We supply sample-handling modules to a large maker of laboratory instruments. Each module needs a small motorised linear slide that moves a holder in counted steps and leaves it where it stops, with the current off. Our customer reopens the price every year and expects it to fall, so the cost must not hang on one special supplier. We aim to pay 7.50 euro a slide.

The slide works indoors, dry, in a 25 °C room. The motor is on for at most half of the time and 30 s at once. Our driver has two current-limited bridges and no sensor inputs. Its socket takes a four-way plug of 1.25 mm pitch, Molex 51021 pattern (1 A+, 2 B-, 3 A-, 4 B+).

Four M4 screws come up through our panel into the slide, 46.5 mm apart along the travel and 7.5 mm across. Their tips reach 1.6 mm above the mounting face. The holder has two arms 15 mm apart, one against each side of the moving part, each held by an M2.5 screw 11 mm above the mounting face. The arms end 8.5 mm above that face.

| Need | Target or limit |
|---|---|
| Volume | 30,000 a year |
| Usable travel | at least 70 mm |
| Length × width × height, without leads | 115 × 21 × 20 mm |
| Mass | at most 55 g |
| Thrust, either way | 4.9 N, also held without current |
| Payload, slide level | 0.5 kg, centred on the moving part, sagging at most 0.1 mm |
| Speed | 30 mm/s free, 15 mm/s at full thrust |
| Travel per full step | at most 0.03 mm |
| Supply | 12 V; 2.7 W moving, with cold coils |
| Outside of the motor | at most 80 °C |

The designer's answer:

**What the numbers ask for**

Three needs shape the slide: hold 4.9 N with no current, move at most 0.03 mm a step, and cost 7.50 euro. A belt drive is fast and cheap but runs back when the current goes off. A screw can hold by friction alone.

The step limit sets the lead. A motor with 20 steps a turn on an M3 × 0.5 screw moves 0.5 / 20 = 0.025 mm a step. A 1 mm lead would give 0.05 mm and miss. The price of the fine lead is speed: 30 mm/s means 60 turns a second, or 1,200 steps a second.

**One shaft from end to end**

The obvious layout is a bought motor, a coupling and a screw in its own two bearings. It would just fit the length, but needs two more bearings, a coupling and a third upright. The price aim rules it out. Instead the motor's shaft is the screw: one stainless rod, 100 mm long, with a bearing at each end and the magnet on its rear.

The frame is a U of sheet steel, 90 mm long, with the motor behind one upright. Between the uprights there are 87.6 mm. The slider takes 10 mm, which leaves 77.6 mm between stops, and 77 mm if every move ends 0.3 mm short.

The frame is 1.2 mm thick. At 2 mm it would weigh about 10 g more and take the slide from 48 to 58 g, over the limit. Stamping suits 30,000 a year; milling would cost machine time on every piece. The die coins the bends square, and the seats are reamed afterwards in a jig.

**Carrying half a kilogram on thin rods**

Two hardened Ø3 rods guide the slider. At mid-travel each carries 2.45 N, and sags 2.45 × 87.6³ / (48 × 205,000 × 3.98) = 0.04 mm. Ø2 rods would sag five times as much, 0.21 mm, and miss the limit.

Plain bores in a moulded slider would be cheaper than ball bushes. At a friction of 0.2, though, the payload would add 1 N to what the screw must push. I take LM3UU ball bushes, which several makers sell.

The holder's arms fix the block's width at 15 mm. Two closed seats of 7.1 mm side by side would leave 0.8 mm for three walls, so the seats are open at the sides and the bushes stand out 1 mm. They reach beyond the block's sides only below 8.25 mm, and the arms end at 8.5 mm.

The block is milled from brass, which runs well on the stainless screw. The thread and both bush seats are cut in one set-up, so they come out parallel. The seats are 0.1 mm larger than the bushes, which are bonded on gauge rods; errors of the seats then end up in the epoxy. The underside stands 1.7 mm above the mounting face, just over the panel's screw tips.

**A 15 mm motor made of sheet**

A 20 mm motor with its terminals is wider than the 21 mm allowed, so the can is 15 mm across. A hybrid stepper has finer steps but needs laminations and toothed rotors. A claw-pole stepper needs only bent sheet, two bobbins and a ring magnet, and its 20 steps a turn are enough.

Each phase is a drawn can with five claws, a wound bobbin and a flat yoke with five more. The can's claws stand 9° off the terminal line. Turned over, the same can puts the second phase 18° on, which is one step. One set of tools therefore makes both phases, at 60,000 cans and 60,000 yokes a year. The sheet is galvanised low-carbon steel, which carries flux and welds to the frame.

Each coil has 225 turns of 0.112 mm wire and 15 ohm. At 0.3 A the two take 2 × 15 × 0.3² = 2.7 W.

Friction makes most of the load. With greased threads (friction 0.15), 4.9 N takes 4.9 × 1.34 × tan(3.4° + 9.8°) = 1.5 mN m. End friction and acceleration bring that to about 2.05. I estimate 2.8 mN m from the warm motor at 17.5 mm/s, which has yet to be tested.

**Keeping the screw in its cup**

The screw takes thrust both ways. Shoulders running on bearing faces would rub at a larger radius and need end play. Here both ends are domed. The front one turns in a cupped acetal bush; the rear one is pressed by a tongue cut in the motor's rear spring plate, through a hard disc.

The tongue presses with about 6 N, more than the rated thrust, to keep the screw in its cup. The plate's stiffness is about 29 N/mm, so 0.1 mm of length error would change the force by 2.9 N. The discs therefore come in 0.05 mm grades, chosen by gauging each slide; half a grade is worth 0.7 N. That can leave 5.3 N, too close to 4.9 N to be sure of. In a crash the tongue gives 0.08 mm, then the disc's rim lands on the plate around it.

The rear journal runs in an oil-filled sintered bush. Its hub reaches into the magnet's bore, which saves length.

**Lining up the motor**

The screw spans frame and motor, so their bores must agree. A thin brass plate has its collar in the frame's reamed seat and its arms in notches of the front can. Small dowels on the yokes align the phases, and pegs on the end plate enter the rear can. A mandrel in the tip bush holds the line while the motor is welded on.

**Leads, assembly and service**

The coil pins are soldered into a small FR4 board, which joins them to four leads ending in the plug. Adhesive under the board takes the pull. No lead moves with the slider.

The stator is built and welded as one unit. The slider goes into the frame, the rods slide in from the tip, and only their last millimetre is pressed. With the stator welded on, the rotor enters from the rear, through the end plate's 7.9 mm hole, and is screwed through the nut. Rear bush, disc and spring plate follow, then board and grease.

The thread lies open and can be greased again. The rear bush is a press fit, so a worn slide is replaced whole.

**Check against the brief**

- Volume: not shown; the frame, cans and yokes come from dies, but the times for welding, bonding and gauging must be worked out.
- Price: not costed, and must be before release. The shared shaft, stamped frame, claw-pole motor and standard bushes serve it. The special ring magnet still needs a second supplier.
- Travel: met, 77 mm.
- Size: met, 102.6 × 18.3 × 17.6 mm over screw heads, pins, bushes and weld.
- Mass: met by calculation, 48 g.
- Thrust: to be tested; about 2.05 mN m needed against an estimated 2.8.
- Holding without current: met at rest, as the lead angle is 3.4° and the greased friction angle 9.8°; under vibration, to be tested.
- Sag: 0.04 mm in the rods; bush play comes on top and is to be tested.
- Speed: 30 mm/s free and 17.5 mm/s loaded, both to be tested.
- Step: met, 0.025 mm.
- Supply: 12 V met; power missed at full thrust, as the coils take 2.7 W and the shaft about 0.4 W more at 15 mm/s. The current must come down, or the buyer allow more.
- Temperature: to be tested; I estimate 72 °C at the cans.
- Panel: to be tested; only 0.1 mm separates the block from the screw tips, before sag, bush play and tolerances. These must be summed, and the block's underside raised if they use it up.
- Holder and plug: met; 15 mm block, M2.5 at 11 mm, arms 0.25 mm above the bushes' overhang, 1.25 mm plug wired as asked.

These weak spots stay open:

- The plain nut has up to about 0.1 mm of play, so precise stops should be approached from one side.
- Homing is a slow stall against the tip upright. A crash at full speed may wedge the thread; buffers at the stops must be worked out.
- Thrust above about 5 N can lift the screw off its cup; the tongue must press harder or its force be held closer.
- The M4 threads are only 1.2 mm deep and take 0.6 N m; the buyer must say if that is enough.
- With the cans at 80 °C the coils may reach 111 °C. The PA6 bobbins need an ageing test at that heat, or a plastic rated for it.
- Stress gathers at the ends of the spring's slit, which needs a stress sum and a fatigue test.

design.py (build123d, millimetres) builds the pieces and their assembly, and ends with product, the parts list, where each made piece names the folder of its shop programs. Its other words: bodies: what moves as one, the first standing still; joins: how the copies of a body hold; joints: a tree, each at 0 in the pose drawn; flexible: thin and springy; stops: copies that meet at the end of a range; couples: gears, screws, belts and cables; cables: drawn only; order: each copy with the way it comes from, and how far; show: about six seconds of the product at work; in_place: wound, tied or threaded where it sits; carries: the load of its use; yearly: how many are made in a year; spec: the ratings, loads, sizes and flows of such a product; drives: what moves each axis; tools: tool points with their payload.

FILE: design.py
"""Micro linear slide: a 15 mm claw-pole stepper whose M3 shaft drives a brass block along two rods."""
import math

from build123d import *


# The slide runs along y, from the outer face of the tip upright toward the motor; z is up from the mounting face.

# Bracket, built along x
FRAME_L = 90
SHEET = 1.2
BEND_R = 1
BASE_W = 15.4
UPRIGHT_W = 15
TIP_H = 14
TIP_CORNER_R = 0.3
AXIS_Z = 10
NOTCH_FROM_END, NOTCH_L, NOTCH_DEPTH = 10, 8, 2.2
NOTCH_RELIEF_R = 0.3
BEND_WINDOW_W = 4
MOUNT_THREAD, MOUNT_PITCH = 4, 0.7  # M4, for the host's cap screws from below at 0.6 N m; they may stand 0.4 proud, as the block passes 0.5 above
MOUNT_ALONG, MOUNT_ACROSS = 46.5, 7.5
TIP_SEAT_D = 4
MOTOR_SEAT_D = 4  # the screw passes here, and the centring plate pilots the motor in it
LEAD_IN = 0.2
BEND_END = SHEET + BEND_R

# Guide
ROD_D = 3  # h6 shaft for LM3UU ball bushes
ROD_OFFSET, ROD_Z = 5, 5.8
ROD_L = FRAME_L - 0.1
ROD_SLIP_D = 3.02  # in the tip upright: the ball track passes freely, and the rod's end is bonded
ROD_PRESS_D = 2.98  # in the motor upright
ROD_CHAMFER, ROD_LEAD_IN = 0.2, 0.15
BUSH_D, BUSH_L = 7, 10  # LM3UU
BUSH_LIP_D, BUSH_LIP_L, BUSH_CHAMFER = 5.8, 0.5, 0.15
BUSH_RECESS_D, BUSH_RECESS_L = 5, 0.3
BUSH_BORE_D = ROD_D + 0.04
BUSH_CAGE_D = 6.1

# Nut block
BLOCK_Y = 42.6  # where the slider stands
BLOCK_L, BLOCK_W = 7.5, 15
BLOCK_BOTTOM, BLOCK_TOP = 1.7, 13.4
BLOCK_CHAMFER = 0.15
BLOCK_RELIEF = 0.4  # the lower edge clears the bend of the motor upright, so that the block stops on its face
BUSH_SEAT_D = BUSH_D + 0.1  # room for the epoxy, in which the bushes are set on gauge rods
NUT_MOUTH_D = 3.6
LOAD_THREAD, LOAD_PITCH, LOAD_Z = 2.5, 0.45, 11  # M2.5, for the load
LOAD_MOUTH_D = 2.9
LOAD_DRILL_D = LOAD_THREAD - LOAD_PITCH
LOAD_THREAD_L, LOAD_DRILL_L = 3.8, 4.6
BUSH_Y = BLOCK_Y + BLOCK_L - BUSH_L
GREASE_D, GREASE_H = 5.4, 0.7  # the bead of grease that the nut pushes ahead of it
GREASE_LOBE_R, GREASE_LOBE_AT = 1, (2.3, -0.3)

# Tip bush
TIP_FLANGE_D, TIP_FLANGE_T = 5.6, 0.8
TIP_SHANK_D = TIP_SEAT_D - 0.04
TIP_RIBS, TIP_RIB_W, TIP_PRESS = 8, 0.9, 0.1  # crush ribs
TIP_PROUD, TIP_DIMPLE_D = 0.2, 1.8
TIP_FLOOR = 0.8
TIP_BORE_D = 2.1
TIP_CUP_R = 2.2  # the cupped floor centres the screw's dome and takes its thrust

# Stator: two claw-pole phases, 20 steps a turn. Each phase is built along z from the outside of its can, terminals toward +x
MOTOR_D, MOTOR_L = 15, 12.4  # the length is over the screw heads
STATOR_TURN = 5
CAN_H = 5
YOKE_T = 0.5
CAN_CORNER_R = 0.4
CAN_BORE_D = MOTOR_D - 2 * YOKE_T
WINDOW_W, WINDOW_DEPTH = 2.8, 0.85
BEAD_ARC, BEAD_PULSES, BEAD_R, BEAD_H = 54, 19, 0.75, 0.12  # laser seam on the closed joint of the cans
TERMINAL_W, TERMINAL_T, TERMINAL_R = 4.6, 1.1, 7.9
TERMINAL_NOTCH_W, TERMINAL_NOTCH_DEPTH = TERMINAL_W + 0.1, TERMINAL_T + 0.6  # the coil's ends pass beside the block
TERMINAL_ROOT_R = 6.2
STATOR_BORE_D = 8
CLAWS = 5
STEP_ANGLE = 360 / (4 * CLAWS)
CLAW_ROOT_W, CLAW_TIP_W, CLAW_H = 3, 0.9, 3.8
CLAW_BEND_R = 0.4
CLAW_RELIEF_D = 10.6
CLAW_KNEE = STATOR_BORE_D / 2 + YOKE_T + CLAW_BEND_R
CAN_CLAW_ANGLE = STEP_ANGLE / 2  # turned over, the rear phase stands one step off the front one
YOKE_CLAW_ANGLE = -(CAN_CLAW_ANGLE + 180 / CLAWS)  # as the yoke lies, claws up
YOKE_D = CAN_BORE_D - 0.04  # a close joint for the flux; the notched rim gives if it is tight
YOKE_TAB_W, YOKE_TAB_R = 1.9, 7.4

# Pilots of the motor stack
PILOT_PLAY = 0.04
KEY_D, KEY_R = 1.4, 5.7  # a notch between each two claws of the can's floor takes a peg or an arm
KEY_ANGLES = [CAN_CLAW_ANGLE + (k + 0.5) * 360 / CLAWS for k in range(CLAWS)]
PEG_H, PEG_KEYS = 0.4, (0, 1, 3)  # half-sheared from the end plate
DOWEL_D, DOWEL_H, DOWEL_R, DOWEL_ANGLE = 0.6, 0.3, 6.14, 72  # half-sheared from each inner yoke into a hole of the other
CENTRING_D, CENTRING_T = 7.4, 0.4
CENTRING_COLLAR_D, CENTRING_COLLAR_H = MOTOR_SEAT_D - 0.02, 0.7
CENTRING_BORE_D = CENTRING_COLLAR_D - CENTRING_T

# Bobbin and coil
BOBBIN_H = CAN_H - 2 * YOKE_T
BOBBIN_D, BOBBIN_BORE_D = 13.8, 9.6
BOBBIN_WALL = 0.6
BOBBIN_CHAMFER, BOBBIN_FILLET, BOBBIN_EDGE = 0.3, 0.2, 0.25
COIL_D = 13.7
COIL_L = BOBBIN_H - 2 * BOBBIN_WALL
WIRE_D, TURNS, PHASE_OHMS, PHASE_AMPS = 0.112, 225, 15, 0.3  # the copper fills 55% of the bobbin
PIN_D, PIN_L = 0.4, 3
PIN_ROW = (-0.55, 1.65)  # off centre, so that the pins of the two phases stand staggered
PIN_DEPTH = 1.2  # moulded in
PIN_Z = CAN_H - TERMINAL_T / 2

# Terminal board
BOARD_R = 8.3
BOARD_L, BOARD_W, BOARD_T = 7.4, 7, 0.8
BOARD_FRONT = 2.4  # from the stator's seam to the board's front edge
BOARD_HOLE_D = 0.7
LEAD_D, LEAD_SPACING = 0.8, 1.6
LEAD_PAD = 3.4  # behind the seam
TACK_L, TACK_W = 2.4, 5.8  # adhesive between board and can relieves the leads' solder

# Rear of the motor
END_PLATE_T = 1.4
SPOT_ANGLE, SPOTS, SPOT_R, SPOT_AT = 80, 4, 0.6, (7, -0.15)  # weld spots in the corner between can and end plate
ROTOR_PASS_D = 7.9
REAR_BUSH_D, REAR_BUSH_T = 8.8, 0.9  # its flange is pressed down on the step in the end plate
REAR_BODY_D, REAR_BODY_L = 7.6, 1.8
REAR_HUB_D, REAR_BUSH_L = 4.9, 2.8
REAR_BORE_D = 2
REAR_PRESS, REAR_CHAMFER = 0.04, 0.15  # the flange is h6 and its seat H8
REAR_RECESS = 0.1
DISC_D, DISC_T = 5, 0.5  # graded from 0.2 to 0.8 in steps of 0.05, to take up the lengths of frame, cans and screw
DISC_POCKET_D, DISC_POCKET_L = DISC_D + 0.2, 1
SPRING_D, SPRING_T = 14.8, 0.3
TONGUE_ROOT, TONGUE_TIP = 3.4, 1.1  # above and below the axis
TONGUE_ROOT_W, TONGUE_TIP_W, SLIT_W = 3.6, 1.8, 0.6
TONGUE_ANGLE, TONGUE_BEND_R = 1.5, 1.2
TONGUE_BEND = TONGUE_ROOT - 0.3
TONGUE_PRELOAD = 3.8  # degrees further when free, for 6 N on the shaft; tongue and plate flex together, at 29 N/mm
COVER_SPACING = 11.6
COVER_THREAD, COVER_PITCH = 1.2, 0.25  # M1.2, which the end plate holds for a full diameter
COVER_PASS_D = 1.5
COVER_HEAD_D, COVER_HEAD_R = 2.5, 0.3
CROSS_L, CROSS_W, CROSS_DEPTH = 1.5, 0.3, 0.55
COVER_HEAD_H = MOTOR_L - 2 * CAN_H - END_PLATE_T - SPRING_T
COVER_SCREW_L = 1.5

# Places along the slide
SEAM_Y = FRAME_L + CAN_H
END_PLATE_Y = SEAM_Y + CAN_H
SPRING_Y = END_PLATE_Y + END_PLATE_T
REAR_BUSH_Y = SPRING_Y - REAR_RECESS
OVERTRAVEL = TONGUE_BEND * math.tan(math.radians(TONGUE_ANGLE))  # in a crash the tongue gives so far, then the disc's rim meets the spring plate
DISC_Y = SPRING_Y - OVERTRAVEL - DISC_T

# Lead screw, built along z from its tip; both ends are domed, and take all the thrust
SCREW_D, SCREW_PITCH = 3, 0.5  # M3: 0.025 a full step
SCREW_L = round(DISC_Y - TIP_FLOOR, 2)
JOURNAL_D = 1.97
TIP_JOURNAL_L = 1.9
DOME_H = 0.3
DOME_R = ((JOURNAL_D / 2) ** 2 + DOME_H**2) / (2 * DOME_H)
THREAD_DEPTH, THREAD_ROOT_W = 0.31, 0.1  # M3 6g, rolled
THREAD_SECTION, THREAD_SECTIONS = 2, 44
THREAD_END = TIP_JOURNAL_L + THREAD_SECTION * THREAD_SECTIONS
SLEEVE_Y = TIP_FLOOR + THREAD_END  # the sleeve is pressed up to the thread's end
RELIEF_D, RELIEF_END = 2.3, THREAD_END + 1
KNURL_D, KNURL_END = 2.56, RELIEF_END + 2  # it grips the sleeve
SHOULDER_GAP = 0.5  # neither shoulder nor sleeve ever touches the rear bush
SEAT_END = REAR_BUSH_Y - REAR_BUSH_L - SHOULDER_GAP - TIP_FLOOR
SEAT_D, SEAT_LEAD, SEAT_LEAD_L = 2.48, 0.05, 0.3  # it centres the sleeve

# Rotor
MAGNET_D, MAGNET_BORE_D, MAGNET_L = 7.6, 5.2, 8
SLEEVE_D, SLEEVE_BORE_D, SLEEVE_L = MAGNET_BORE_D - 0.05, 2.5, SEAT_END - THREAD_END
SLEEVE_COLLAR_D, SLEEVE_COLLAR_L, SLEEVE_CHAMFER = 6.2, 0.3, 0.3

# Plug: four ways at 1.25 pitch, Molex 51021 pattern
PLUG_PITCH, PLUG_W, PLUG_L, PLUG_H = 1.25, 6.75, 4, 3.2
PLUG_BODY_W, PLUG_BODY_H, PLUG_FLANGE_L = 5.75, 2.6, 0.9
PLUG_RIB = (3.5, 0.5, 3)
PLUG_ENTRY, PLUG_CONTACT = (2, 0.9, 1.4), (3, 0.5, 0.8)
PLUG_WAYS = [(k - 1.5) * PLUG_PITCH for k in range(4)]
PLUG_AT, PLUG_TURN = (32, 154), 10

# Leads, from the board's top pad down: colour, way in the plug, and the points that the lead passes
LEADS = [
    ("#e03424 plastic", 4, [(-7.7, 104, 13.3), (-11, 111, 14), (-15.8, 121.5, 14), (-11, 135, 13), (4, 147.5, 8)]),
    ("black plastic", 1, [(-7.8, 104.5, 11.6), (-13.5, 112.5, 12), (-17, 124.5, 12), (-6.5, 137, 9), (8, 145, 5)]),
    ("white plastic", 2, [(-8.2, 104, 9.9), (-14, 111, 10.5), (-18.3, 123, 10.5), (-8, 138.5, 8), (7, 146.5, 4.5)]),
    ("#5a3a38 plastic", 3, [(-8.5, 104.5, 8.3), (-14.5, 112, 9.3), (-19, 124, 9.3), (-9.5, 140, 7), (6.5, 148, 4)]),
]

TO_TIP = SHEET - BUSH_Y
TO_MOTOR = FRAME_L - SHEET - BLOCK_Y - BLOCK_L
ON_BASE = (Align.CENTER, Align.CENTER, Align.MIN)
MOUNT_HOLES = [(FRAME_L / 2 + i * MOUNT_ALONG / 2, j * MOUNT_ACROSS / 2) for i in (-1, 1) for j in (-1, 1)]
NOTCH_PLACES = [NOTCH_FROM_END + NOTCH_L / 2, FRAME_L - NOTCH_FROM_END - NOTCH_L / 2]
ROD_PLACES = [(-ROD_OFFSET, ROD_Z), (ROD_OFFSET, ROD_Z)]
COVER_HOLES = [(-COVER_SPACING / 2, 0), (COVER_SPACING / 2, 0)]
PIN_PLACES = [Location((TERMINAL_R - PIN_DEPTH, y, PIN_Z - YOKE_T), (0, 90, 0)) for y in PIN_ROW]  # in the bobbin
PIN_PADS = [(i * (CAN_H - PIN_Z), i * y) for i in (-1, 1) for y in PIN_ROW]
PEG_PLACES = [Vector(KEY_R, 0).rotate(Axis.Z, STATOR_TURN - KEY_ANGLES[k]) for k in PEG_KEYS]
DOWEL_AT, DOWEL_HOLE_AT = (Vector(DOWEL_R, 0).rotate(Axis.Z, j * DOWEL_ANGLE) for j in (1, -1))
LEAD_PADS = [(LEAD_PAD, (k - 1.5) * LEAD_SPACING) for k in range(4)]


def make_bracket():
    with BuildPart() as bracket:
        with BuildSketch(Plane.XZ) as side:
            Rectangle(FRAME_L, 2 * AXIS_Z, align=(Align.MIN, Align.MIN))
            fillet(side.vertices().group_by(Axis.Y)[0], BEND_END)
            with Locations((SHEET, SHEET)):
                RectangleRounded(FRAME_L - 2 * SHEET, 3 * AXIS_Z, BEND_R, align=(Align.MIN, Align.MIN), mode=Mode.SUBTRACT)
            with Locations((0, TIP_H)):
                Rectangle(SHEET, AXIS_Z, align=(Align.MIN, Align.MIN), mode=Mode.SUBTRACT)
            with Locations((FRAME_L, AXIS_Z)):
                Rectangle(SHEET, AXIS_Z, align=(Align.MAX, Align.MIN), mode=Mode.SUBTRACT)
        extrude(amount=UPRIGHT_W / 2, both=True)
        fillet(bracket.edges().filter_by(Axis.X).group_by(Axis.Z)[-1], TIP_CORNER_R)
        with BuildSketch(Plane.YZ.offset(FRAME_L)):  # round head of the motor upright
            with Locations((0, AXIS_Z)):
                Circle(UPRIGHT_W / 2)
        extrude(amount=-SHEET)
        with Locations((FRAME_L / 2, 0)):
            Box(FRAME_L - 2 * BEND_END, BASE_W, SHEET, align=ON_BASE)
        with BuildSketch():  # edge notches with corner reliefs, and the mounting holes
            with Locations(*[(x, j * BASE_W / 2) for x in NOTCH_PLACES for j in (-1, 1)]):
                Rectangle(NOTCH_L, 2 * NOTCH_DEPTH)
                with GridLocations(NOTCH_L - 2 * NOTCH_RELIEF_R, 2 * NOTCH_DEPTH, 2, 2):
                    Circle(NOTCH_RELIEF_R)
            with Locations(*MOUNT_HOLES):
                Circle(MOUNT_THREAD / 2)
        extrude(amount=SHEET, mode=Mode.SUBTRACT)
        with Locations((BEND_END / 2, 0), (FRAME_L - BEND_END / 2, 0)):  # a window through each bend
            Box(BEND_END, BEND_WINDOW_W, BEND_END, align=ON_BASE, mode=Mode.SUBTRACT)
        with Locations(Plane((0, 0, AXIS_Z), z_dir=(-1, 0, 0))):
            Hole(TIP_SEAT_D / 2, SHEET)
        with Locations(Plane((FRAME_L, 0, AXIS_Z), z_dir=(1, 0, 0))):
            CounterSinkHole(MOTOR_SEAT_D / 2, MOTOR_SEAT_D / 2 + LEAD_IN, SHEET, 90)
        for x, seat_d in ((0, ROD_SLIP_D), (FRAME_L - SHEET, ROD_PRESS_D)):
            with Locations(*[Plane((x, y, z), z_dir=(-1, 0, 0)) for y, z in ROD_PLACES]):
                CounterSinkHole(seat_d / 2, ROD_D / 2 + ROD_LEAD_IN, SHEET, 90)
    return bracket.part


def make_guide_rod():
    with BuildPart() as rod:
        Cylinder(ROD_D / 2, ROD_L, align=ON_BASE)
        chamfer(rod.edges().filter_by(GeomType.CIRCLE), ROD_CHAMFER)
    return rod.part


def make_tip_bush():
    bore, mouth = TIP_BORE_D / 2, SHEET + TIP_FLANGE_T
    cup_rim = TIP_FLOOR + TIP_CUP_R - math.sqrt(TIP_CUP_R**2 - bore**2)
    with BuildPart() as bush:
        with Locations((0, 0, -TIP_PROUD)):
            Cylinder(TIP_SHANK_D / 2, SHEET + TIP_PROUD, align=ON_BASE)
            chamfer(bush.edges().group_by(Axis.Z)[0], LEAD_IN)
            Cylinder(TIP_DIMPLE_D / 2, TIP_PROUD, align=ON_BASE, mode=Mode.SUBTRACT)
        with Locations((0, 0, SHEET)):
            Cylinder(TIP_FLANGE_D / 2, TIP_FLANGE_T, align=ON_BASE)
        with BuildSketch(Plane.XY.offset(SHEET)):  # crush ribs
            with PolarLocations(TIP_SHANK_D / 2, TIP_RIBS):
                Rectangle(TIP_RIB_W, TIP_RIB_W)
            Circle((TIP_SEAT_D + TIP_PRESS) / 2, mode=Mode.INTERSECT)
        extrude(amount=LEAD_IN - SHEET)
        with BuildSketch(Plane.XZ):  # blind bore with a cupped floor
            with BuildLine():
                RadiusArc((0, TIP_FLOOR), (bore, cup_rim), -TIP_CUP_R)
                Polyline((bore, cup_rim), (bore, mouth - LEAD_IN), (bore + LEAD_IN, mouth), (0, mouth), (0, TIP_FLOOR))
            make_face()
        revolve(axis=Axis.Z, mode=Mode.SUBTRACT)
    return bush.part


def make_nut_block():
    """Built with the screw along z and the block's height along y, measured from the mounting face."""
    with BuildPart() as block:
        with Locations((0, BLOCK_BOTTOM)):
            Box(BLOCK_W, BLOCK_TOP - BLOCK_BOTTOM, BLOCK_L, align=(Align.CENTER, Align.MIN, Align.MIN))
        chamfer(block.edges(), BLOCK_CHAMFER)
        with BuildSketch(Plane.YZ):  # relief for the bracket's bend
            with Locations((BLOCK_BOTTOM, BLOCK_L)):
                RegularPolygon(BLOCK_RELIEF, 4)
        extrude(amount=BLOCK_W / 2, both=True, mode=Mode.SUBTRACT)
        with Locations(*[Plane((x, y, 0), z_dir=(0, 0, -1)) for x, y in ROD_PLACES]):
            CounterSinkHole(BUSH_SEAT_D / 2, BUSH_SEAT_D / 2 + LEAD_IN, BLOCK_L, 90)
        with Locations(Plane((0, AXIS_Z, BLOCK_L), z_dir=(0, 0, 1)), Plane((0, AXIS_Z, 0), z_dir=(0, 0, -1))):
            CounterSinkHole(SCREW_D / 2, NUT_MOUTH_D / 2, BLOCK_L, 90)
        with Locations(*[Plane((i * BLOCK_W / 2, LOAD_Z, BLOCK_L / 2), z_dir=(i, 0, 0)) for i in (-1, 1)]):
            CounterSinkHole(LOAD_THREAD / 2, LOAD_MOUTH_D / 2, LOAD_THREAD_L, 90)
            Hole(LOAD_DRILL_D / 2, LOAD_DRILL_L)
    return block.part


def make_grease():
    """Built out from the nut's face, round the screw."""
    with BuildPart() as grease:
        Torus(GREASE_D / 2 - GREASE_H, GREASE_H)
        with Locations(*[(i * GREASE_LOBE_AT[0], -GREASE_LOBE_AT[1]) for i in (-1, 1)]):
            Sphere(GREASE_LOBE_R)
        split(bisect_by=Plane.XY)
        Hole(SCREW_D / 2 + 0.05)
    return grease.part


def make_ball_bush_shell():
    with BuildPart() as shell:
        Cylinder(BUSH_D / 2, BUSH_L, align=ON_BASE)
        chamfer(shell.edges().filter_by(GeomType.CIRCLE), BUSH_CHAMFER)
        Cylinder(BUSH_LIP_D / 2, BUSH_L, align=ON_BASE, mode=Mode.SUBTRACT)
        with Locations((0, 0, BUSH_L / 2)):
            Cylinder(BUSH_CAGE_D / 2, BUSH_L - 2 * BUSH_LIP_L, mode=Mode.SUBTRACT)
    return shell.part


def make_ball_bush_cage():
    """The cage with its ball rows, which are not drawn."""
    with BuildPart() as cage:
        with Locations((0, 0, BUSH_L / 2)):
            Cylinder(BUSH_CAGE_D / 2, BUSH_L - 2 * BUSH_LIP_L)
            Cylinder(BUSH_BORE_D / 2, BUSH_L, mode=Mode.SUBTRACT)
        with BuildSketch(Plane.XY.offset(BUSH_LIP_L), Plane.XY.offset(BUSH_L - BUSH_LIP_L)):
            Circle(BUSH_RECESS_D / 2)
        extrude(amount=BUSH_RECESS_L, both=True, mode=Mode.SUBTRACT)
    return cage.part


def screw_ends():
    """What is turned on the screw: the tip journal; the relief, knurl, sleeve seat and rear journal."""
    journal, seat, knurl = JOURNAL_D / 2, SEAT_D / 2, KNURL_D / 2
    with BuildPart() as ends:
        with BuildSketch(Plane.XZ):
            with BuildLine():
                RadiusArc((0, 0), (journal, DOME_H), -DOME_R)
                Polyline((journal, DOME_H), (journal, TIP_JOURNAL_L), (0, TIP_JOURNAL_L), (0, 0))
            make_face()
            with BuildLine():
                Polyline((0, SCREW_L), (0, THREAD_END), (RELIEF_D / 2, THREAD_END), (RELIEF_D / 2, RELIEF_END), (knurl, RELIEF_END),
                         (knurl, KNURL_END), (seat, KNURL_END + SEAT_LEAD_L), (seat, SEAT_END - SEAT_LEAD_L), (seat - SEAT_LEAD, SEAT_END),
                         (journal, SEAT_END), (journal, SCREW_L - DOME_H))
                RadiusArc((journal, SCREW_L - DOME_H), (0, SCREW_L), -DOME_R)
            make_face()
        revolve(axis=Axis.Z)
    return ends.solids()


def make_lead_screw():
    major = SCREW_D / 2
    root = major - THREAD_DEPTH
    flank = THREAD_ROOT_W / 2 + (THREAD_DEPTH + 0.02) * math.tan(math.radians(30))
    with BuildPart() as turn:  # one turn of the groove
        with BuildLine():
            Helix(SCREW_PITCH, SCREW_PITCH, major)
        with BuildSketch(Plane.XZ):
            Polygon((root, -THREAD_ROOT_W / 2), (major + 0.02, -flank), (major + 0.02, flank), (root, THREAD_ROOT_W / 2), align=None)
        sweep(is_frenet=True)
    with BuildPart() as section:  # a short threaded length, repeated along the screw
        Cylinder(major, THREAD_SECTION, align=ON_BASE)
        with Locations(*[(0, 0, k * SCREW_PITCH) for k in range(-1, round(THREAD_SECTION / SCREW_PITCH) + 1)]):
            add(turn.part, mode=Mode.SUBTRACT)
    with BuildPart() as run_in:  # the first length, chamfered to enter the nut
        add(section.part)
        Cone(root - 0.05, root - 0.05 + THREAD_SECTION, THREAD_SECTION, align=ON_BASE, mode=Mode.INTERSECT)
    lengths = [Pos(0, 0, TIP_JOURNAL_L + k * THREAD_SECTION) * (section if k else run_in).solid() for k in range(THREAD_SECTIONS)]
    ends = screw_ends()
    with BuildPart() as screw:
        add(lengths[0].fuse(*lengths[1:], *ends, glue=True))
    return screw.part


def make_magnet_sleeve():
    with BuildPart() as sleeve:
        Cylinder(SLEEVE_D / 2, SLEEVE_L, align=ON_BASE)
        chamfer(sleeve.edges().group_by(Axis.Z)[-1], SLEEVE_CHAMFER)
        Cylinder(SLEEVE_COLLAR_D / 2, SLEEVE_COLLAR_L, align=ON_BASE)
        Cylinder(SLEEVE_BORE_D / 2, SLEEVE_L, align=ON_BASE, mode=Mode.SUBTRACT)
    return sleeve.part


def make_rotor_magnet():
    with BuildPart() as magnet:
        Cylinder(MAGNET_D / 2, MAGNET_L, align=ON_BASE)
        Cylinder(MAGNET_BORE_D / 2, MAGNET_L, align=ON_BASE, mode=Mode.SUBTRACT)
        chamfer(magnet.edges().filter_by(GeomType.CIRCLE), 0.15)
    return magnet.part


def claw():
    """One tapered pole claw on +x, bent up from the edge of the relief hole."""
    knee_h = YOKE_T + CLAW_BEND_R
    with BuildPart() as pole:
        with BuildSketch(Plane.XZ) as side:
            with Locations((STATOR_BORE_D / 2, 0)):
                Rectangle(CLAW_RELIEF_D / 2 - STATOR_BORE_D / 2 + 0.2, CLAW_H, align=(Align.MIN, Align.MIN))
            fillet(side.vertices().group_by(Axis.X)[0].sort_by(Axis.Y)[0], knee_h)
            with Locations((STATOR_BORE_D / 2 + YOKE_T, YOKE_T)):
                RectangleRounded(CLAW_H, CLAW_H, CLAW_BEND_R, align=(Align.MIN, Align.MIN), mode=Mode.SUBTRACT)
        extrude(amount=CLAW_ROOT_W / 2, both=True)
        with BuildSketch(Plane.YZ):
            Polygon((-CLAW_ROOT_W / 2, 0), (CLAW_ROOT_W / 2, 0), (CLAW_ROOT_W / 2, knee_h), (CLAW_TIP_W / 2, CLAW_H),
                    (-CLAW_TIP_W / 2, CLAW_H), (-CLAW_ROOT_W / 2, knee_h), align=None)
        extrude(amount=MOTOR_D / 2, mode=Mode.INTERSECT)
    return pole.part


def cup(height):
    """The can as drawn, before its claws and notches."""
    with BuildPart() as drawn:
        Cylinder(MOTOR_D / 2, height, align=ON_BASE)
        fillet(drawn.edges().group_by(Axis.Z)[0], CAN_CORNER_R + YOKE_T)
        offset(amount=-YOKE_T, openings=drawn.faces().sort_by(Axis.Z)[-1])
    return drawn.part


# Notches in the can's rim: angle from the terminals, width, depth
RIM_NOTCHES = [(0, TERMINAL_NOTCH_W, TERMINAL_NOTCH_DEPTH), (180, WINDOW_W, WINDOW_DEPTH)]


def make_stator_can():
    drawn, pole = cup(CAN_H), claw()
    with BuildPart() as can:
        add(drawn)
        with BuildSketch():  # the opening between the claws, with its key notches
            Circle(CLAW_RELIEF_D / 2)
            with PolarLocations(0, CLAWS, KEY_ANGLES[0]):
                SlotCenterPoint((KEY_R / 2, 0), (KEY_R, 0), KEY_D + PILOT_PLAY)
        extrude(amount=YOKE_T, mode=Mode.SUBTRACT)
        for angle, width, depth in RIM_NOTCHES:
            with Locations(Location((0, 0, CAN_H), angle)):
                Box(MOTOR_D, width, depth, align=(Align.MIN, Align.CENTER, Align.MAX), mode=Mode.SUBTRACT)
        with PolarLocations(0, CLAWS, CAN_CLAW_ANGLE):
            add(pole)
    return can.part


def half_shear(diameter, height, sheet):
    """A peg pushed out of a sheet's underside, and the pit that it leaves on top."""
    Cylinder(diameter / 2, height, align=(Align.CENTER, Align.CENTER, Align.MAX))
    with Locations((0, 0, sheet)):
        Hole(diameter / 2, height)


def make_inner_yoke():
    pole = claw()
    with BuildPart() as yoke:
        with BuildSketch():
            Circle(YOKE_D / 2)
            Rectangle(YOKE_TAB_R, YOKE_TAB_W, align=(Align.MAX, Align.CENTER))
            Circle(CLAW_RELIEF_D / 2, mode=Mode.SUBTRACT)
            with Locations((TERMINAL_ROOT_R - 0.05, 0)):
                Rectangle(MOTOR_D, TERMINAL_NOTCH_W, align=(Align.MIN, Align.CENTER), mode=Mode.SUBTRACT)
            with Locations(DOWEL_HOLE_AT):
                Circle((DOWEL_D + PILOT_PLAY) / 2, mode=Mode.SUBTRACT)
        extrude(amount=YOKE_T)
        with Locations(DOWEL_AT):
            half_shear(DOWEL_D, DOWEL_H, YOKE_T)
        with PolarLocations(0, CLAWS, YOKE_CLAW_ANGLE):
            add(pole)
    return yoke.part


def make_centring_plate():
    """It lies in the front can's floor, under the bobbin, with its collar in the motor upright."""
    with BuildPart() as plate:
        with BuildSketch():
            Circle(CENTRING_D / 2)
            with PolarLocations(0, CLAWS, KEY_ANGLES[0]):
                SlotCenterPoint((KEY_R / 2, 0), (KEY_R, 0), KEY_D)
        extrude(amount=CENTRING_T)
        Cylinder(CENTRING_COLLAR_D / 2, CENTRING_COLLAR_H, align=(Align.CENTER, Align.CENTER, Align.MAX))
        Hole(CENTRING_BORE_D / 2)
    return plate.part


def make_seam_bead():
    """A row of overlapping laser pulses, on +y of the cans' joint."""
    with BuildPart() as bead:
        with PolarLocations(MOTOR_D / 2 + BEAD_H - BEAD_R, BEAD_PULSES, 90 - BEAD_ARC / 2, BEAD_ARC, endpoint=True):
            Sphere(BEAD_R, rotation=(0, 0, 180))
        Hole(MOTOR_D / 2)
    return bead.part


def make_weld_spot():
    """Built on +x of the end plate's inner face; it fills the corner of the can."""
    can = cup(CAN_H)
    with BuildPart() as spot:
        with Locations((SPOT_AT[0], 0, SPOT_AT[1])):
            Sphere(SPOT_R, rotation=(0, 0, 180))
        Cylinder(MOTOR_D / 2, END_PLATE_T, align=ON_BASE, mode=Mode.SUBTRACT)
        add(can, rotation=(180, 0, 0), mode=Mode.SUBTRACT)
    return spot.solids().sort_by(Axis.X)[-1]


def make_bobbin():
    with BuildPart() as bobbin:
        Cylinder(BOBBIN_BORE_D / 2 + BOBBIN_WALL, BOBBIN_H, align=ON_BASE)
        Cylinder(BOBBIN_D / 2, BOBBIN_WALL, align=ON_BASE)
        with Locations((0, 0, BOBBIN_WALL + COIL_L)):
            Cylinder(BOBBIN_D / 2, BOBBIN_H - BOBBIN_WALL - COIL_L, align=ON_BASE)
        fillet(bobbin.edges().filter_by(GeomType.CIRCLE).group_by(SortBy.RADIUS)[0], BOBBIN_FILLET)
        chamfer(bobbin.edges().group_by(Axis.Z)[0], BOBBIN_EDGE)  # clears the can's corner
        with Locations((0, 0, BOBBIN_H), Plane.XY.rotated((180, 0, 0))):  # chamfers clear the claws' knees
            CounterSinkHole(BOBBIN_BORE_D / 2, BOBBIN_BORE_D / 2 + BOBBIN_CHAMFER, BOBBIN_H, 90)
        with Locations((TERMINAL_ROOT_R, 0, BOBBIN_H + YOKE_T)):  # terminal block: it keys yoke and can
            Box(TERMINAL_R - TERMINAL_ROOT_R, TERMINAL_W, TERMINAL_T, align=(Align.MIN, Align.CENTER, Align.MAX))
        with Locations(*PIN_PLACES):
            Cylinder(PIN_D / 2, PIN_L, align=ON_BASE, mode=Mode.SUBTRACT)
    return bobbin.part


def make_coil():
    with BuildPart() as coil:
        with BuildSketch(Plane.XY.offset(BOBBIN_WALL)):
            Circle(COIL_D / 2)
            Circle(BOBBIN_BORE_D / 2 + BOBBIN_WALL, mode=Mode.SUBTRACT)
        extrude(amount=COIL_L)
        fillet(coil.edges().filter_by(GeomType.CIRCLE), BOBBIN_FILLET)
    return coil.part


def make_terminal_pin():
    with BuildPart() as pin:
        Cylinder(PIN_D / 2, PIN_L, align=ON_BASE)
        chamfer(pin.edges().group_by(Axis.Z)[-1], 0.1)
    return pin.part


def make_terminal_board():
    with BuildPart() as board:
        with BuildSketch():
            with Locations((-BOARD_FRONT, 0)):
                Rectangle(BOARD_L, BOARD_W, align=(Align.MIN, Align.CENTER))
            with Locations(*PIN_PADS, *LEAD_PADS):
                Circle(BOARD_HOLE_D / 2, mode=Mode.SUBTRACT)
        extrude(amount=BOARD_T)
    return board.part


def make_lead_tack():
    """Built under the board, in its coordinates. The leads and one weld spot lie embedded in it."""
    spot = BOARD_PLACE.inverse() * SPOT_PLACES[-1] * make_weld_spot()
    with BuildPart() as tack:
        with Locations((BOARD_L - BOARD_FRONT, 0)):
            Box(TACK_L, TACK_W, BOARD_R / 2, align=(Align.MAX, Align.CENTER, Align.MAX))
        with Locations((0, 0, -BOARD_R)):
            Cylinder(MOTOR_D / 2, MOTOR_L, rotation=(0, 90, 0), mode=Mode.SUBTRACT)
        add(spot, mode=Mode.SUBTRACT)
    return tack.part


def make_end_plate():
    with BuildPart() as plate:
        Cylinder(MOTOR_D / 2, END_PLATE_T, align=ON_BASE)
        Hole(ROTOR_PASS_D / 2)
        with Locations((0, 0, END_PLATE_T)):  # stepped seat for the rear bush
            CounterSinkHole(REAR_BUSH_D / 2, REAR_BUSH_D / 2 + LEAD_IN, REAR_RECESS + REAR_BUSH_T, 90)
        with Locations(*COVER_HOLES):
            Hole(COVER_THREAD / 2)
        with Locations(*PEG_PLACES):
            half_shear(KEY_D, PEG_H, END_PLATE_T)
    return plate.part


def rear_bush(stock):
    """Built from its outer face; stock is what the sizing takes off the flange and out of the bore."""
    with BuildPart() as bush:
        Cylinder((REAR_BUSH_D + REAR_PRESS + stock) / 2, REAR_BUSH_T, align=ON_BASE)
        chamfer(bush.edges().group_by(Axis.Z)[-1], REAR_CHAMFER + stock / 2)
        Cylinder(REAR_BODY_D / 2, REAR_BODY_L, align=ON_BASE)
        Cylinder(REAR_HUB_D / 2, REAR_BUSH_L, align=ON_BASE)
        Cylinder(DISC_POCKET_D / 2, DISC_POCKET_L, align=ON_BASE, mode=Mode.SUBTRACT)
        with Locations((0, 0, REAR_BUSH_L)):
            CounterSinkHole((REAR_BORE_D - stock) / 2, REAR_BORE_D / 2 + LEAD_IN, REAR_BUSH_L, 90)
    return bush.part


def make_rear_bush():
    return rear_bush(0)


def make_thrust_disc():
    with BuildPart() as disc:
        Cylinder(DISC_D / 2, DISC_T, align=ON_BASE)
    return disc.part


def tongue_outline(grow):
    """The tongue's corners; with grow, those of the slit's outer edge."""
    return [(-TONGUE_ROOT_W / 2 - grow, TONGUE_ROOT), (-TONGUE_TIP_W / 2 - grow, -TONGUE_TIP - grow),
            (TONGUE_TIP_W / 2 + grow, -TONGUE_TIP - grow), (TONGUE_ROOT_W / 2 + grow, TONGUE_ROOT)]


def make_spring_plate():
    """The tongue is set toward -z and presses the thrust disc on the shaft's domed end.
    The whole plate is the spring: only the two screws hold it, so the band behind the tongue's root twists and lifts."""
    with BuildPart() as plate:
        with BuildSketch():
            Circle(SPRING_D / 2)
            Polygon(*tongue_outline(SLIT_W), align=None, mode=Mode.SUBTRACT)
            with Locations(*[(i * (TONGUE_ROOT_W + SLIT_W) / 2, TONGUE_ROOT) for i in (-1, 1)]):  # round ends against cracks
                Circle(SLIT_W / 2, mode=Mode.SUBTRACT)
            with Locations(*COVER_HOLES):
                Circle(COVER_PASS_D / 2, mode=Mode.SUBTRACT)
        extrude(amount=SPRING_T)
        with BuildPart() as tongue:
            with BuildSketch(Plane.YZ):
                with BuildLine():
                    root = Line((TONGUE_ROOT, SPRING_T / 2), (TONGUE_BEND, SPRING_T / 2))
                    knee = JernArc(root @ 1, root % 1, TONGUE_BEND_R + SPRING_T / 2, TONGUE_ANGLE)
                    PolarLine(knee @ 1, SPRING_D / 2, direction=knee % 1)
                trace(line_width=SPRING_T)
            extrude(amount=TONGUE_ROOT_W, both=True)
            with BuildSketch():
                Polygon(*tongue_outline(0), align=None)
            extrude(amount=1, both=True, mode=Mode.INTERSECT)
    return plate.part


def make_cover_screw():
    with BuildPart() as screw:
        Cylinder(COVER_HEAD_D / 2, COVER_HEAD_H, align=ON_BASE)
        fillet(screw.edges().group_by(Axis.Z)[-1], COVER_HEAD_R)
        Cylinder(COVER_THREAD / 2, COVER_SCREW_L, align=(Align.CENTER, Align.CENTER, Align.MAX))
        chamfer(screw.edges().group_by(Axis.Z)[0], 0.15)
        with BuildSketch(Plane.XZ, Plane.YZ):  # cross recess
            with Locations((0, COVER_HEAD_H)):
                Trapezoid(CROSS_L, CROSS_DEPTH, 50, rotation=180, align=(Align.CENTER, Align.MIN))
        extrude(amount=CROSS_W / 2, both=True, mode=Mode.SUBTRACT)
    return screw.part


def make_plug():
    """The leads enter at x = 0."""
    with BuildPart() as plug:
        Box(PLUG_L, PLUG_BODY_W, PLUG_BODY_H, align=(Align.MIN, Align.CENTER, Align.MIN))
        Box(PLUG_FLANGE_L, PLUG_W, PLUG_H, align=(Align.MIN, Align.CENTER, Align.MIN))  # grip flange
        with Locations(*[(0, j * 2 * PLUG_PITCH, 0) for j in (-1, 1)]):  # keying ribs
            Box(*PLUG_RIB, align=(Align.MIN, Align.CENTER, Align.MIN))
        with Locations(*[(0, y, PLUG_H / 2) for y in PLUG_WAYS]):
            Box(*PLUG_ENTRY, mode=Mode.SUBTRACT)
            with Locations((PLUG_L, 0, 0)):
                Box(*PLUG_CONTACT, mode=Mode.SUBTRACT)
    return plug.part


def on_axis(y, x=0, z=AXIS_Z, way=1, turn=0):
    """Lays a piece's z along the slide, with its x toward the board's side, turned about the axis."""
    a = math.radians(turn)
    return Location(Plane((x, y, z), x_dir=(-math.cos(a), 0, math.sin(a)), z_dir=(0, way, 0)))

PHASES = [on_axis(FRAME_L, turn=STATOR_TURN), on_axis(END_PLATE_Y, way=-1, turn=STATOR_TURN)]
BOARD_PLACE = on_axis(SEAM_Y, turn=STATOR_TURN) * Location(Plane((BOARD_R, 0, 0), x_dir=(0, 0, 1), z_dir=(1, 0, 0)))
SPOT_PLACES = [on_axis(END_PLATE_Y, turn=SPOT_ANGLE + k * 360 / SPOTS) for k in range(SPOTS)]
PLUG_PLACE = Location(PLUG_AT, PLUG_TURN)

if __name__ == "__main__":
    rod, shell, cage = make_guide_rod(), make_ball_bush_shell(), make_ball_bush_cage()
    can, yoke, bobbin, coil, pin = make_stator_can(), make_inner_yoke(), make_bobbin(), make_coil(), make_terminal_pin()
    bead, spot, cover_screw = make_seam_bead(), make_weld_spot(), make_cover_screw()
    assembly = Compound(children=[
        Rot(0, 0, 90) * make_bracket(),  # Bracket-1
        *[on_axis(FRAME_L - ROD_L, x, z) * rod for x, z in ROD_PLACES],  # Guide rod
        on_axis(0) * make_tip_bush(),  # Tip bush-1
        on_axis(BLOCK_Y, 0, 0) * make_nut_block(),  # Nut block-1
        on_axis(BLOCK_Y, way=-1) * make_grease(),  # Grease-1
        *[on_axis(BUSH_Y, x, z) * shell for x, z in ROD_PLACES],  # Ball bush shell
        *[on_axis(BUSH_Y, x, z) * cage for x, z in ROD_PLACES],  # Ball bush cage
        on_axis(TIP_FLOOR) * make_lead_screw(),  # Lead screw-1
        on_axis(SLEEVE_Y) * make_magnet_sleeve(),  # Magnet sleeve-1
        on_axis(SLEEVE_Y + SLEEVE_COLLAR_L) * make_rotor_magnet(),  # Rotor magnet-1
        PHASES[0] * make_centring_plate(),  # Centring plate-1
        *[phase * can for phase in PHASES],  # Stator can
        *[phase * Location((0, 0, CAN_H), (180, 0, 0)) * yoke for phase in PHASES],  # Inner yoke
        *[phase * Pos(0, 0, YOKE_T) * bobbin for phase in PHASES],  # Bobbin
        *[phase * Pos(0, 0, YOKE_T) * coil for phase in PHASES],  # Coil
        *[phase * Pos(0, 0, YOKE_T) * place * pin for phase in PHASES for place in PIN_PLACES],  # Terminal pin
        *[on_axis(SEAM_Y, turn=STATOR_TURN + a) * bead for a in (0, 180)],  # Seam bead
        BOARD_PLACE * make_terminal_board(),  # Terminal board-1
        BOARD_PLACE * make_lead_tack(),  # Lead tack-1
        on_axis(END_PLATE_Y) * make_end_plate(),  # End plate-1
        *[place * spot for place in SPOT_PLACES],  # Weld spot
        on_axis(REAR_BUSH_Y, way=-1) * make_rear_bush(),  # Rear bush-1
        on_axis(DISC_Y) * Rot(TONGUE_ANGLE, 0, 0) * make_thrust_disc(),  # Thrust disc-1
        on_axis(SPRING_Y) * make_spring_plate(),  # Spring plate-1
        *[on_axis(SPRING_Y + SPRING_T, x) * cover_screw for x, _ in COVER_HOLES],  # Cover screw
        PLUG_PLACE * make_plug(),  # Plug-1
    ])


def cable(d, finish, points, first, last):
    """A smooth run through points, which leaves along first and arrives along last."""
    ways = [first, *(after - before for before, after in zip(points, points[2:])), last]
    return {"d": d, "finish": finish, "through": [["frame", list(p), list(w.normalized())] for p, w in zip(points, ways)]}


def lead(pad, finish, way, points):
    """From its pad under the board into its way of the plug."""
    start = (BOARD_PLACE * Pos(*pad, -LEAD_D / 2)).position
    end = (PLUG_PLACE * Pos(PLUG_FLANGE_L / 2, PLUG_WAYS[way - 1], PLUG_H / 2)).position
    return cable(LEAD_D, finish, [start, *map(Vector, points), end], Vector(0, 1, 0), PLUG_PLACE.x_axis.direction)


def coil_end(phase, y):
    """From the winding, through the can's notch and round the terminal block to its pin."""
    z = CAN_H - (TERMINAL_T + TERMINAL_NOTCH_DEPTH) / 2
    points = [(math.sqrt((COIL_D / 2) ** 2 - y**2), y, z), (TERMINAL_R - 0.2, y, z), ((TERMINAL_R + BOARD_R) / 2, y, PIN_Z - PIN_D / 2)]
    return cable(WIRE_D, "copper", [(phase * Pos(p)).position for p in points], phase.x_axis.direction, phase.z_axis.direction)


def thread(male, d, pitch, start, end):
    return {"male": male, "d": d, "pitch": pitch, "from": list(start), "to": list(end)}


def phase_steps(n):
    """Phase n: the coil is wound on the bobbin, then can and inner yoke close round it."""
    out = REAR if n == 1 else TIP
    return [
        {"group": f"winding {n}", "steps": [
            {"put": [f"Bobbin-{n}"]},
            {"put": [f"Terminal pin-{2 * n - 1}", f"Terminal pin-{2 * n}"], "from": BOARD_SIDE, "travel": 5},  # they are moulded in
            {"put": [f"Coil-{n}"], "in_place": "wound"}]},
        {"group": f"phase {n}", "steps": [
            {"put": [f"Stator can-{n}"]},
            {"put": [f"@winding {n}"], "from": out, "travel": 8},
            {"put": [f"Inner yoke-{n}"], "from": out, "travel": 8}]}]


REAR, TIP, BOARD_SIDE = [0, 1, 0], [0, -1, 0], list(BOARD_PLACE.z_axis.direction)
ZINC_STEEL = {"material": "galvanised steel DX51D", "finish": "zinc steel"}
FILLER = {"bought": "laser welding wire 0.3 mm, ER70S-6", "material": "mild steel", "finish": "blackened steel"}  # melted in place
BALL_BUSH = "miniature linear ball bearing LM3UU, resin cage, 69 N"

product = {
    "name": "Micro linear stepper slide, 15 mm motor, 90 mm frame",
    "yearly": 30000,
    "pieces": {
        "Bracket": {"folder": "bracket", **ZINC_STEEL},
        "Guide rod": {"folder": "guide_rod", "material": "bearing steel 100Cr6", "finish": "ground steel"},
        "Tip bush": {"folder": "tip_bush", "material": "acetal (POM)", "finish": "white plastic"},
        "Nut block": {"folder": "nut_block", "material": "brass C360", "finish": "brass",
                      "threads": [thread(False, SCREW_D, SCREW_PITCH, (0, AXIS_Z, 0), (0, AXIS_Z, BLOCK_L))]},
        "Grease": {"bought": "synthetic lithium grease with PTFE, NLGI 2, -40 to 150 C", "material": "grease", "finish": "#d6d8c8 plastic", "grams": 0.01},
        "Ball bush shell": {"bought": BALL_BUSH, "material": "bearing steel", "finish": "ground steel", "grams": 1.0},
        "Ball bush cage": {"bought": BALL_BUSH, "material": "acetal (POM)", "finish": "black plastic", "grams": 0.4},
        "Lead screw": {"folder": "lead_screw", "material": "stainless steel 304", "finish": "stainless steel",
                       "threads": [thread(True, SCREW_D, SCREW_PITCH, (0, 0, TIP_JOURNAL_L), (0, 0, THREAD_END))]},
        "Magnet sleeve": {"folder": "magnet_sleeve", "material": "aluminium 6061-T6", "finish": "aluminium"},
        "Rotor magnet": {"bought": "bonded NdFeB ring magnet 7.6 x 5.2 x 8, 10 poles, 0.72 T, 120 C", "material": "neodymium", "finish": "dark grey paint", "grams": 1.2},
        "Centring plate": {"folder": "centring_plate", "material": "brass C260", "finish": "brass"},
        "Stator can": {"folder": "stator_can", **ZINC_STEEL},
        "Inner yoke": {"folder": "inner_yoke", **ZINC_STEEL},
        "Bobbin": {"folder": "bobbin", "material": "PA6", "finish": "#e4dcb4 plastic"},
        "Coil": {"bought": f"enamelled copper wire {WIRE_D} mm, class E, {TURNS} turns, {PHASE_OHMS} ohm", "material": "copper", "finish": "copper", "grams": 0.76},
        "Terminal pin": {"bought": "tinned terminal pin 0.4 x 3", "material": "phosphor bronze", "finish": "tin", "grams": 0.003},
        "Seam bead": {**FILLER, "grams": 0.0036},
        "Terminal board": {"folder": "terminal_board", "material": "FR4", "finish": "#2f9e62 plastic"},
        "Lead tack": {"bought": "wire-tacking adhesive, 120 C", "material": "epoxy resin", "finish": "clear", "grams": 0.015},
        "End plate": {"folder": "end_plate", **ZINC_STEEL},
        "Weld spot": {**FILLER, "grams": 0.0013},
        "Rear bush": {"folder": "rear_bush", "material": "sintered bronze", "finish": "bronze"},
        "Thrust disc": {"folder": "thrust_disc", "material": "spring steel", "finish": "ground steel"},
        "Spring plate": {"folder": "spring_plate", "material": "stainless spring steel 301", "finish": "stainless steel", "flexible": True},
        "Cover screw": {"bought": "cross-recessed miniature pan head screw M1.2 x 1.5, with locking patch", "material": "steel", "finish": "nickel", "grams": 0.03,
                        "threads": [thread(True, COVER_THREAD, COVER_PITCH, (0, 0, 0), (0, 0, -COVER_SCREW_L))]},
        "Plug": {"bought": "4-way crimp plug, 1.25 mm pitch, 125 V 1 A", "material": "PA6", "finish": "white plastic", "grams": 0.1},
    },
    "bodies": {
        "frame": ["Bracket-1"],
        "slider": ["Nut block-1", "Grease-1", "Ball bush shell-1", "Ball bush shell-2", "Ball bush cage-1", "Ball bush cage-2"],
        "rotor": ["Lead screw-1", "Magnet sleeve-1", "Rotor magnet-1"],
    },
    "joins": [
        ["Tip bush-1", "Bracket-1", "press"],
        *[[f"Guide rod-{n}", "Bracket-1", "press"] for n in (1, 2)],  # in the motor upright
        *[[f"Guide rod-{n}", "Bracket-1", "glue"] for n in (1, 2)],  # retaining compound, wicked into the tip upright's seat
        *[[f"Ball bush shell-{n}", "Nut block-1", "glue"] for n in (1, 2)],
        ["Magnet sleeve-1", "Lead screw-1", "press"],
        ["Rotor magnet-1", "Magnet sleeve-1", "glue"],
        ["Stator can-1", "Bracket-1", "weld"],  # laser spots; a mandrel through the tip bush holds the bore in line
        ["Stator can-1", "Stator can-2", "weld"],  # laser seam where the rims butt, top and bottom
        *[[f"Seam bead-{n}", "Stator can-1", "weld"] for n in (1, 2)],
        *[[f"Inner yoke-{n}", f"Stator can-{n}", "weld"] for n in (1, 2)],  # the same seam takes the yokes' rims
        ["End plate-1", "Stator can-2", "weld"],  # four laser spots
        *[[f"Weld spot-{n + 1}", "End plate-1", "weld"] for n in range(SPOTS)],
        ["Rear bush-1", "End plate-1", "press"],
        *[[f"Coil-{n}", f"Bobbin-{n}", "linked"] for n in (1, 2)],
        *[[f"Bobbin-{(n + 1) // 2}", f"Terminal pin-{n}", "overmould"] for n in (1, 2, 3, 4)],
        *[[f"Terminal pin-{n}", "Terminal board-1", "solder"] for n in (1, 2, 3, 4)],
        *[["Lead tack-1", copy, "glue"] for copy in ("Terminal board-1", "Stator can-2")],
    ],
    "joints": [
        {"name": "slide", "type": "slide", "on": "frame", "moves": "slider", "at": [ROD_OFFSET, BLOCK_Y, ROD_Z], "axis": REAR, "range": [TO_TIP, TO_MOTOR]},
        {"name": "screw", "type": "hinge", "on": "frame", "moves": "rotor", "at": [0, SEAM_Y, AXIS_Z], "axis": REAR},
    ],
    "stops": [
        {"joint": "slide", "at": TO_TIP, "between": ["Ball bush shell-1", "Bracket-1"]},
        {"joint": "slide", "at": TO_MOTOR, "between": ["Nut block-1", "Bracket-1"]},
    ],
    "couples": [{"follows": "screw", "drive": "slide", "ratio": -360 / SCREW_PITCH, "between": ["Lead screw-1", "Nut block-1"]}],
    # At 0.3 A and with the cans at 80 C the motor holds 4.3 mN m, and runs with 2.8 after its iron loss: an estimate.
    # 4.9 N takes 1.55 in the greased thread (friction 0.15), 0.35 at the domes and journals and 0.15 for a ramp of 50 ms:
    # 2.05 either way, which leaves a third in reserve. 6 N takes 2.4. The thread locks itself.
    # The rated thrust holds to 17.5 mm/s; 30 mm/s is the speed without thrust.
    # Homing is toward the tip, without thrust, at 2.5 mm/s and 0.2 A: the tongue cushions the stall at about 12 N, which 2 mN m undoes.
    # All other moves end 0.3 short of the stops.
    "drives": [{"joint": "slide", "by": ["Stator can-1", "Rotor magnet-1"], "rated": 4.9, "peak": 6, "speed": 30, "brake": False}],
    "tools": [{"on": "Nut block-1", "at": [0, BLOCK_Y + BLOCK_L / 2, BLOCK_TOP], "payload_kg": 0.5}],
    # The leads are drawn from their pads to the plug; the contacts inside the plug are left out
    # Supply: 12 V from the host's two H-bridges, limited to 0.3 A a phase; plug and leads bear 1 A.
    # The current is off at rest, and on for half of the time and 30 s at once at most: cans 72 C and coils 99 C in a 25 C room.
    # A coil loses 1.85 W when hot and lies 17 K/W from its can, so with the cans at their limit of 80 C it settles at 111 C, within class E.
    # Phase A: plug 1 (black) and 3 (brown), board, pins 1 and 2, front coil of 15 ohm.
    # Phase B: plug 4 (red) and 2 (white), board, pins 3 and 4, rear coil of 15 ohm.
    # There is no brake, encoder, switch or stop button: the host counts steps and stops the slide by disabling its bridges.
    "cables": [*[lead(pad, *run) for pad, run in zip(LEAD_PADS, LEADS)], *[coil_end(phase, y) for phase in PHASES for y in PIN_ROW]],
    "order": [
        *phase_steps(1),
        *phase_steps(2),
        {"group": "stator", "steps": [
            {"put": ["@phase 1"]},
            {"put": ["@phase 2"], "from": REAR, "travel": 8},  # the yokes' dowels set the step between the phases
            {"put": ["Seam bead-1", "Seam bead-2"], "in_place": "poured"},
            {"put": ["End plate-1"], "from": REAR, "travel": 5},  # its pegs enter the can's notches
            {"put": [f"Weld spot-{n + 1}" for n in range(SPOTS)], "in_place": "poured"}]},
        {"group": "slider", "steps": [
            {"put": ["Nut block-1"]},
            *[{"put": [f"Ball bush shell-{n}", f"Ball bush cage-{n}"], "from": TIP, "travel": 12} for n in (1, 2)]]},
        {"group": "rotor", "steps": [
            {"put": ["Lead screw-1"]},
            {"put": ["Magnet sleeve-1"], "from": REAR, "travel": 15},
            {"put": ["Rotor magnet-1"], "from": REAR, "travel": 15}]},
        {"put": ["Bracket-1"]},
        {"put": ["Tip bush-1"], "from": REAR, "travel": 5},
        {"put": ["@slider"], "from": [0, 0, 1], "travel": 20},
        {"put": ["Guide rod-1", "Guide rod-2"], "from": TIP, "travel": 95},  # the last millimetre is pressed, onto a flat anvil behind the motor upright
        {"put": ["Centring plate-1"], "from": REAR, "travel": 5},
        {"put": ["@stator"], "from": REAR, "travel": 10},
        {"put": ["@rotor"], "from": REAR, "travel": 105},  # it is screwed through the nut into the greased tip bush
        {"put": ["Rear bush-1"], "from": REAR, "travel": 5},  # full of oil; pressed down to its step, with a forked anvil behind the motor upright
        {"put": ["Thrust disc-1"], "from": REAR, "travel": 5},  # greased; its grade is the dome's gauged depth under the end plate's face, less the overtravel
        {"put": ["Spring plate-1"], "from": REAR, "travel": 5},
        {"put": ["Cover screw-1", "Cover screw-2"], "from": REAR, "travel": 5},
        {"put": ["Terminal board-1"], "from": BOARD_SIDE, "travel": 5},
        {"put": ["Lead tack-1"], "in_place": "poured"},
        {"put": ["Grease-1"], "in_place": "poured"},  # two full strokes spread it over the thread; the rods get a film of it
        {"put": ["Plug-1"], "from": [0, 0, 1], "travel": 5},  # it comes crimped on the leads, with the board
    ],
    "show": [
        {"move": {"slide": TO_MOTOR - 0.3}, "seconds": 1.6},
        {"move": {"slide": TO_TIP + 0.3}, "seconds": 3.2},
        {"move": {"slide": 0}, "seconds": 1.6},
    ],
    "carries": [{"on": ["Nut block-1"], "newtons": 4.9}],
    "spec": {
        "grams": 48,
        "volts": 12,
        "watts": round(2 * PHASE_OHMS * PHASE_AMPS**2, 1),
        "mates": [["Bracket-1", "M4"], ["Nut block-1", "M2.5"]],
        "loads": [{"on": "Nut block-1", "newtons": 4.9, "way": REAR}],
    },
}
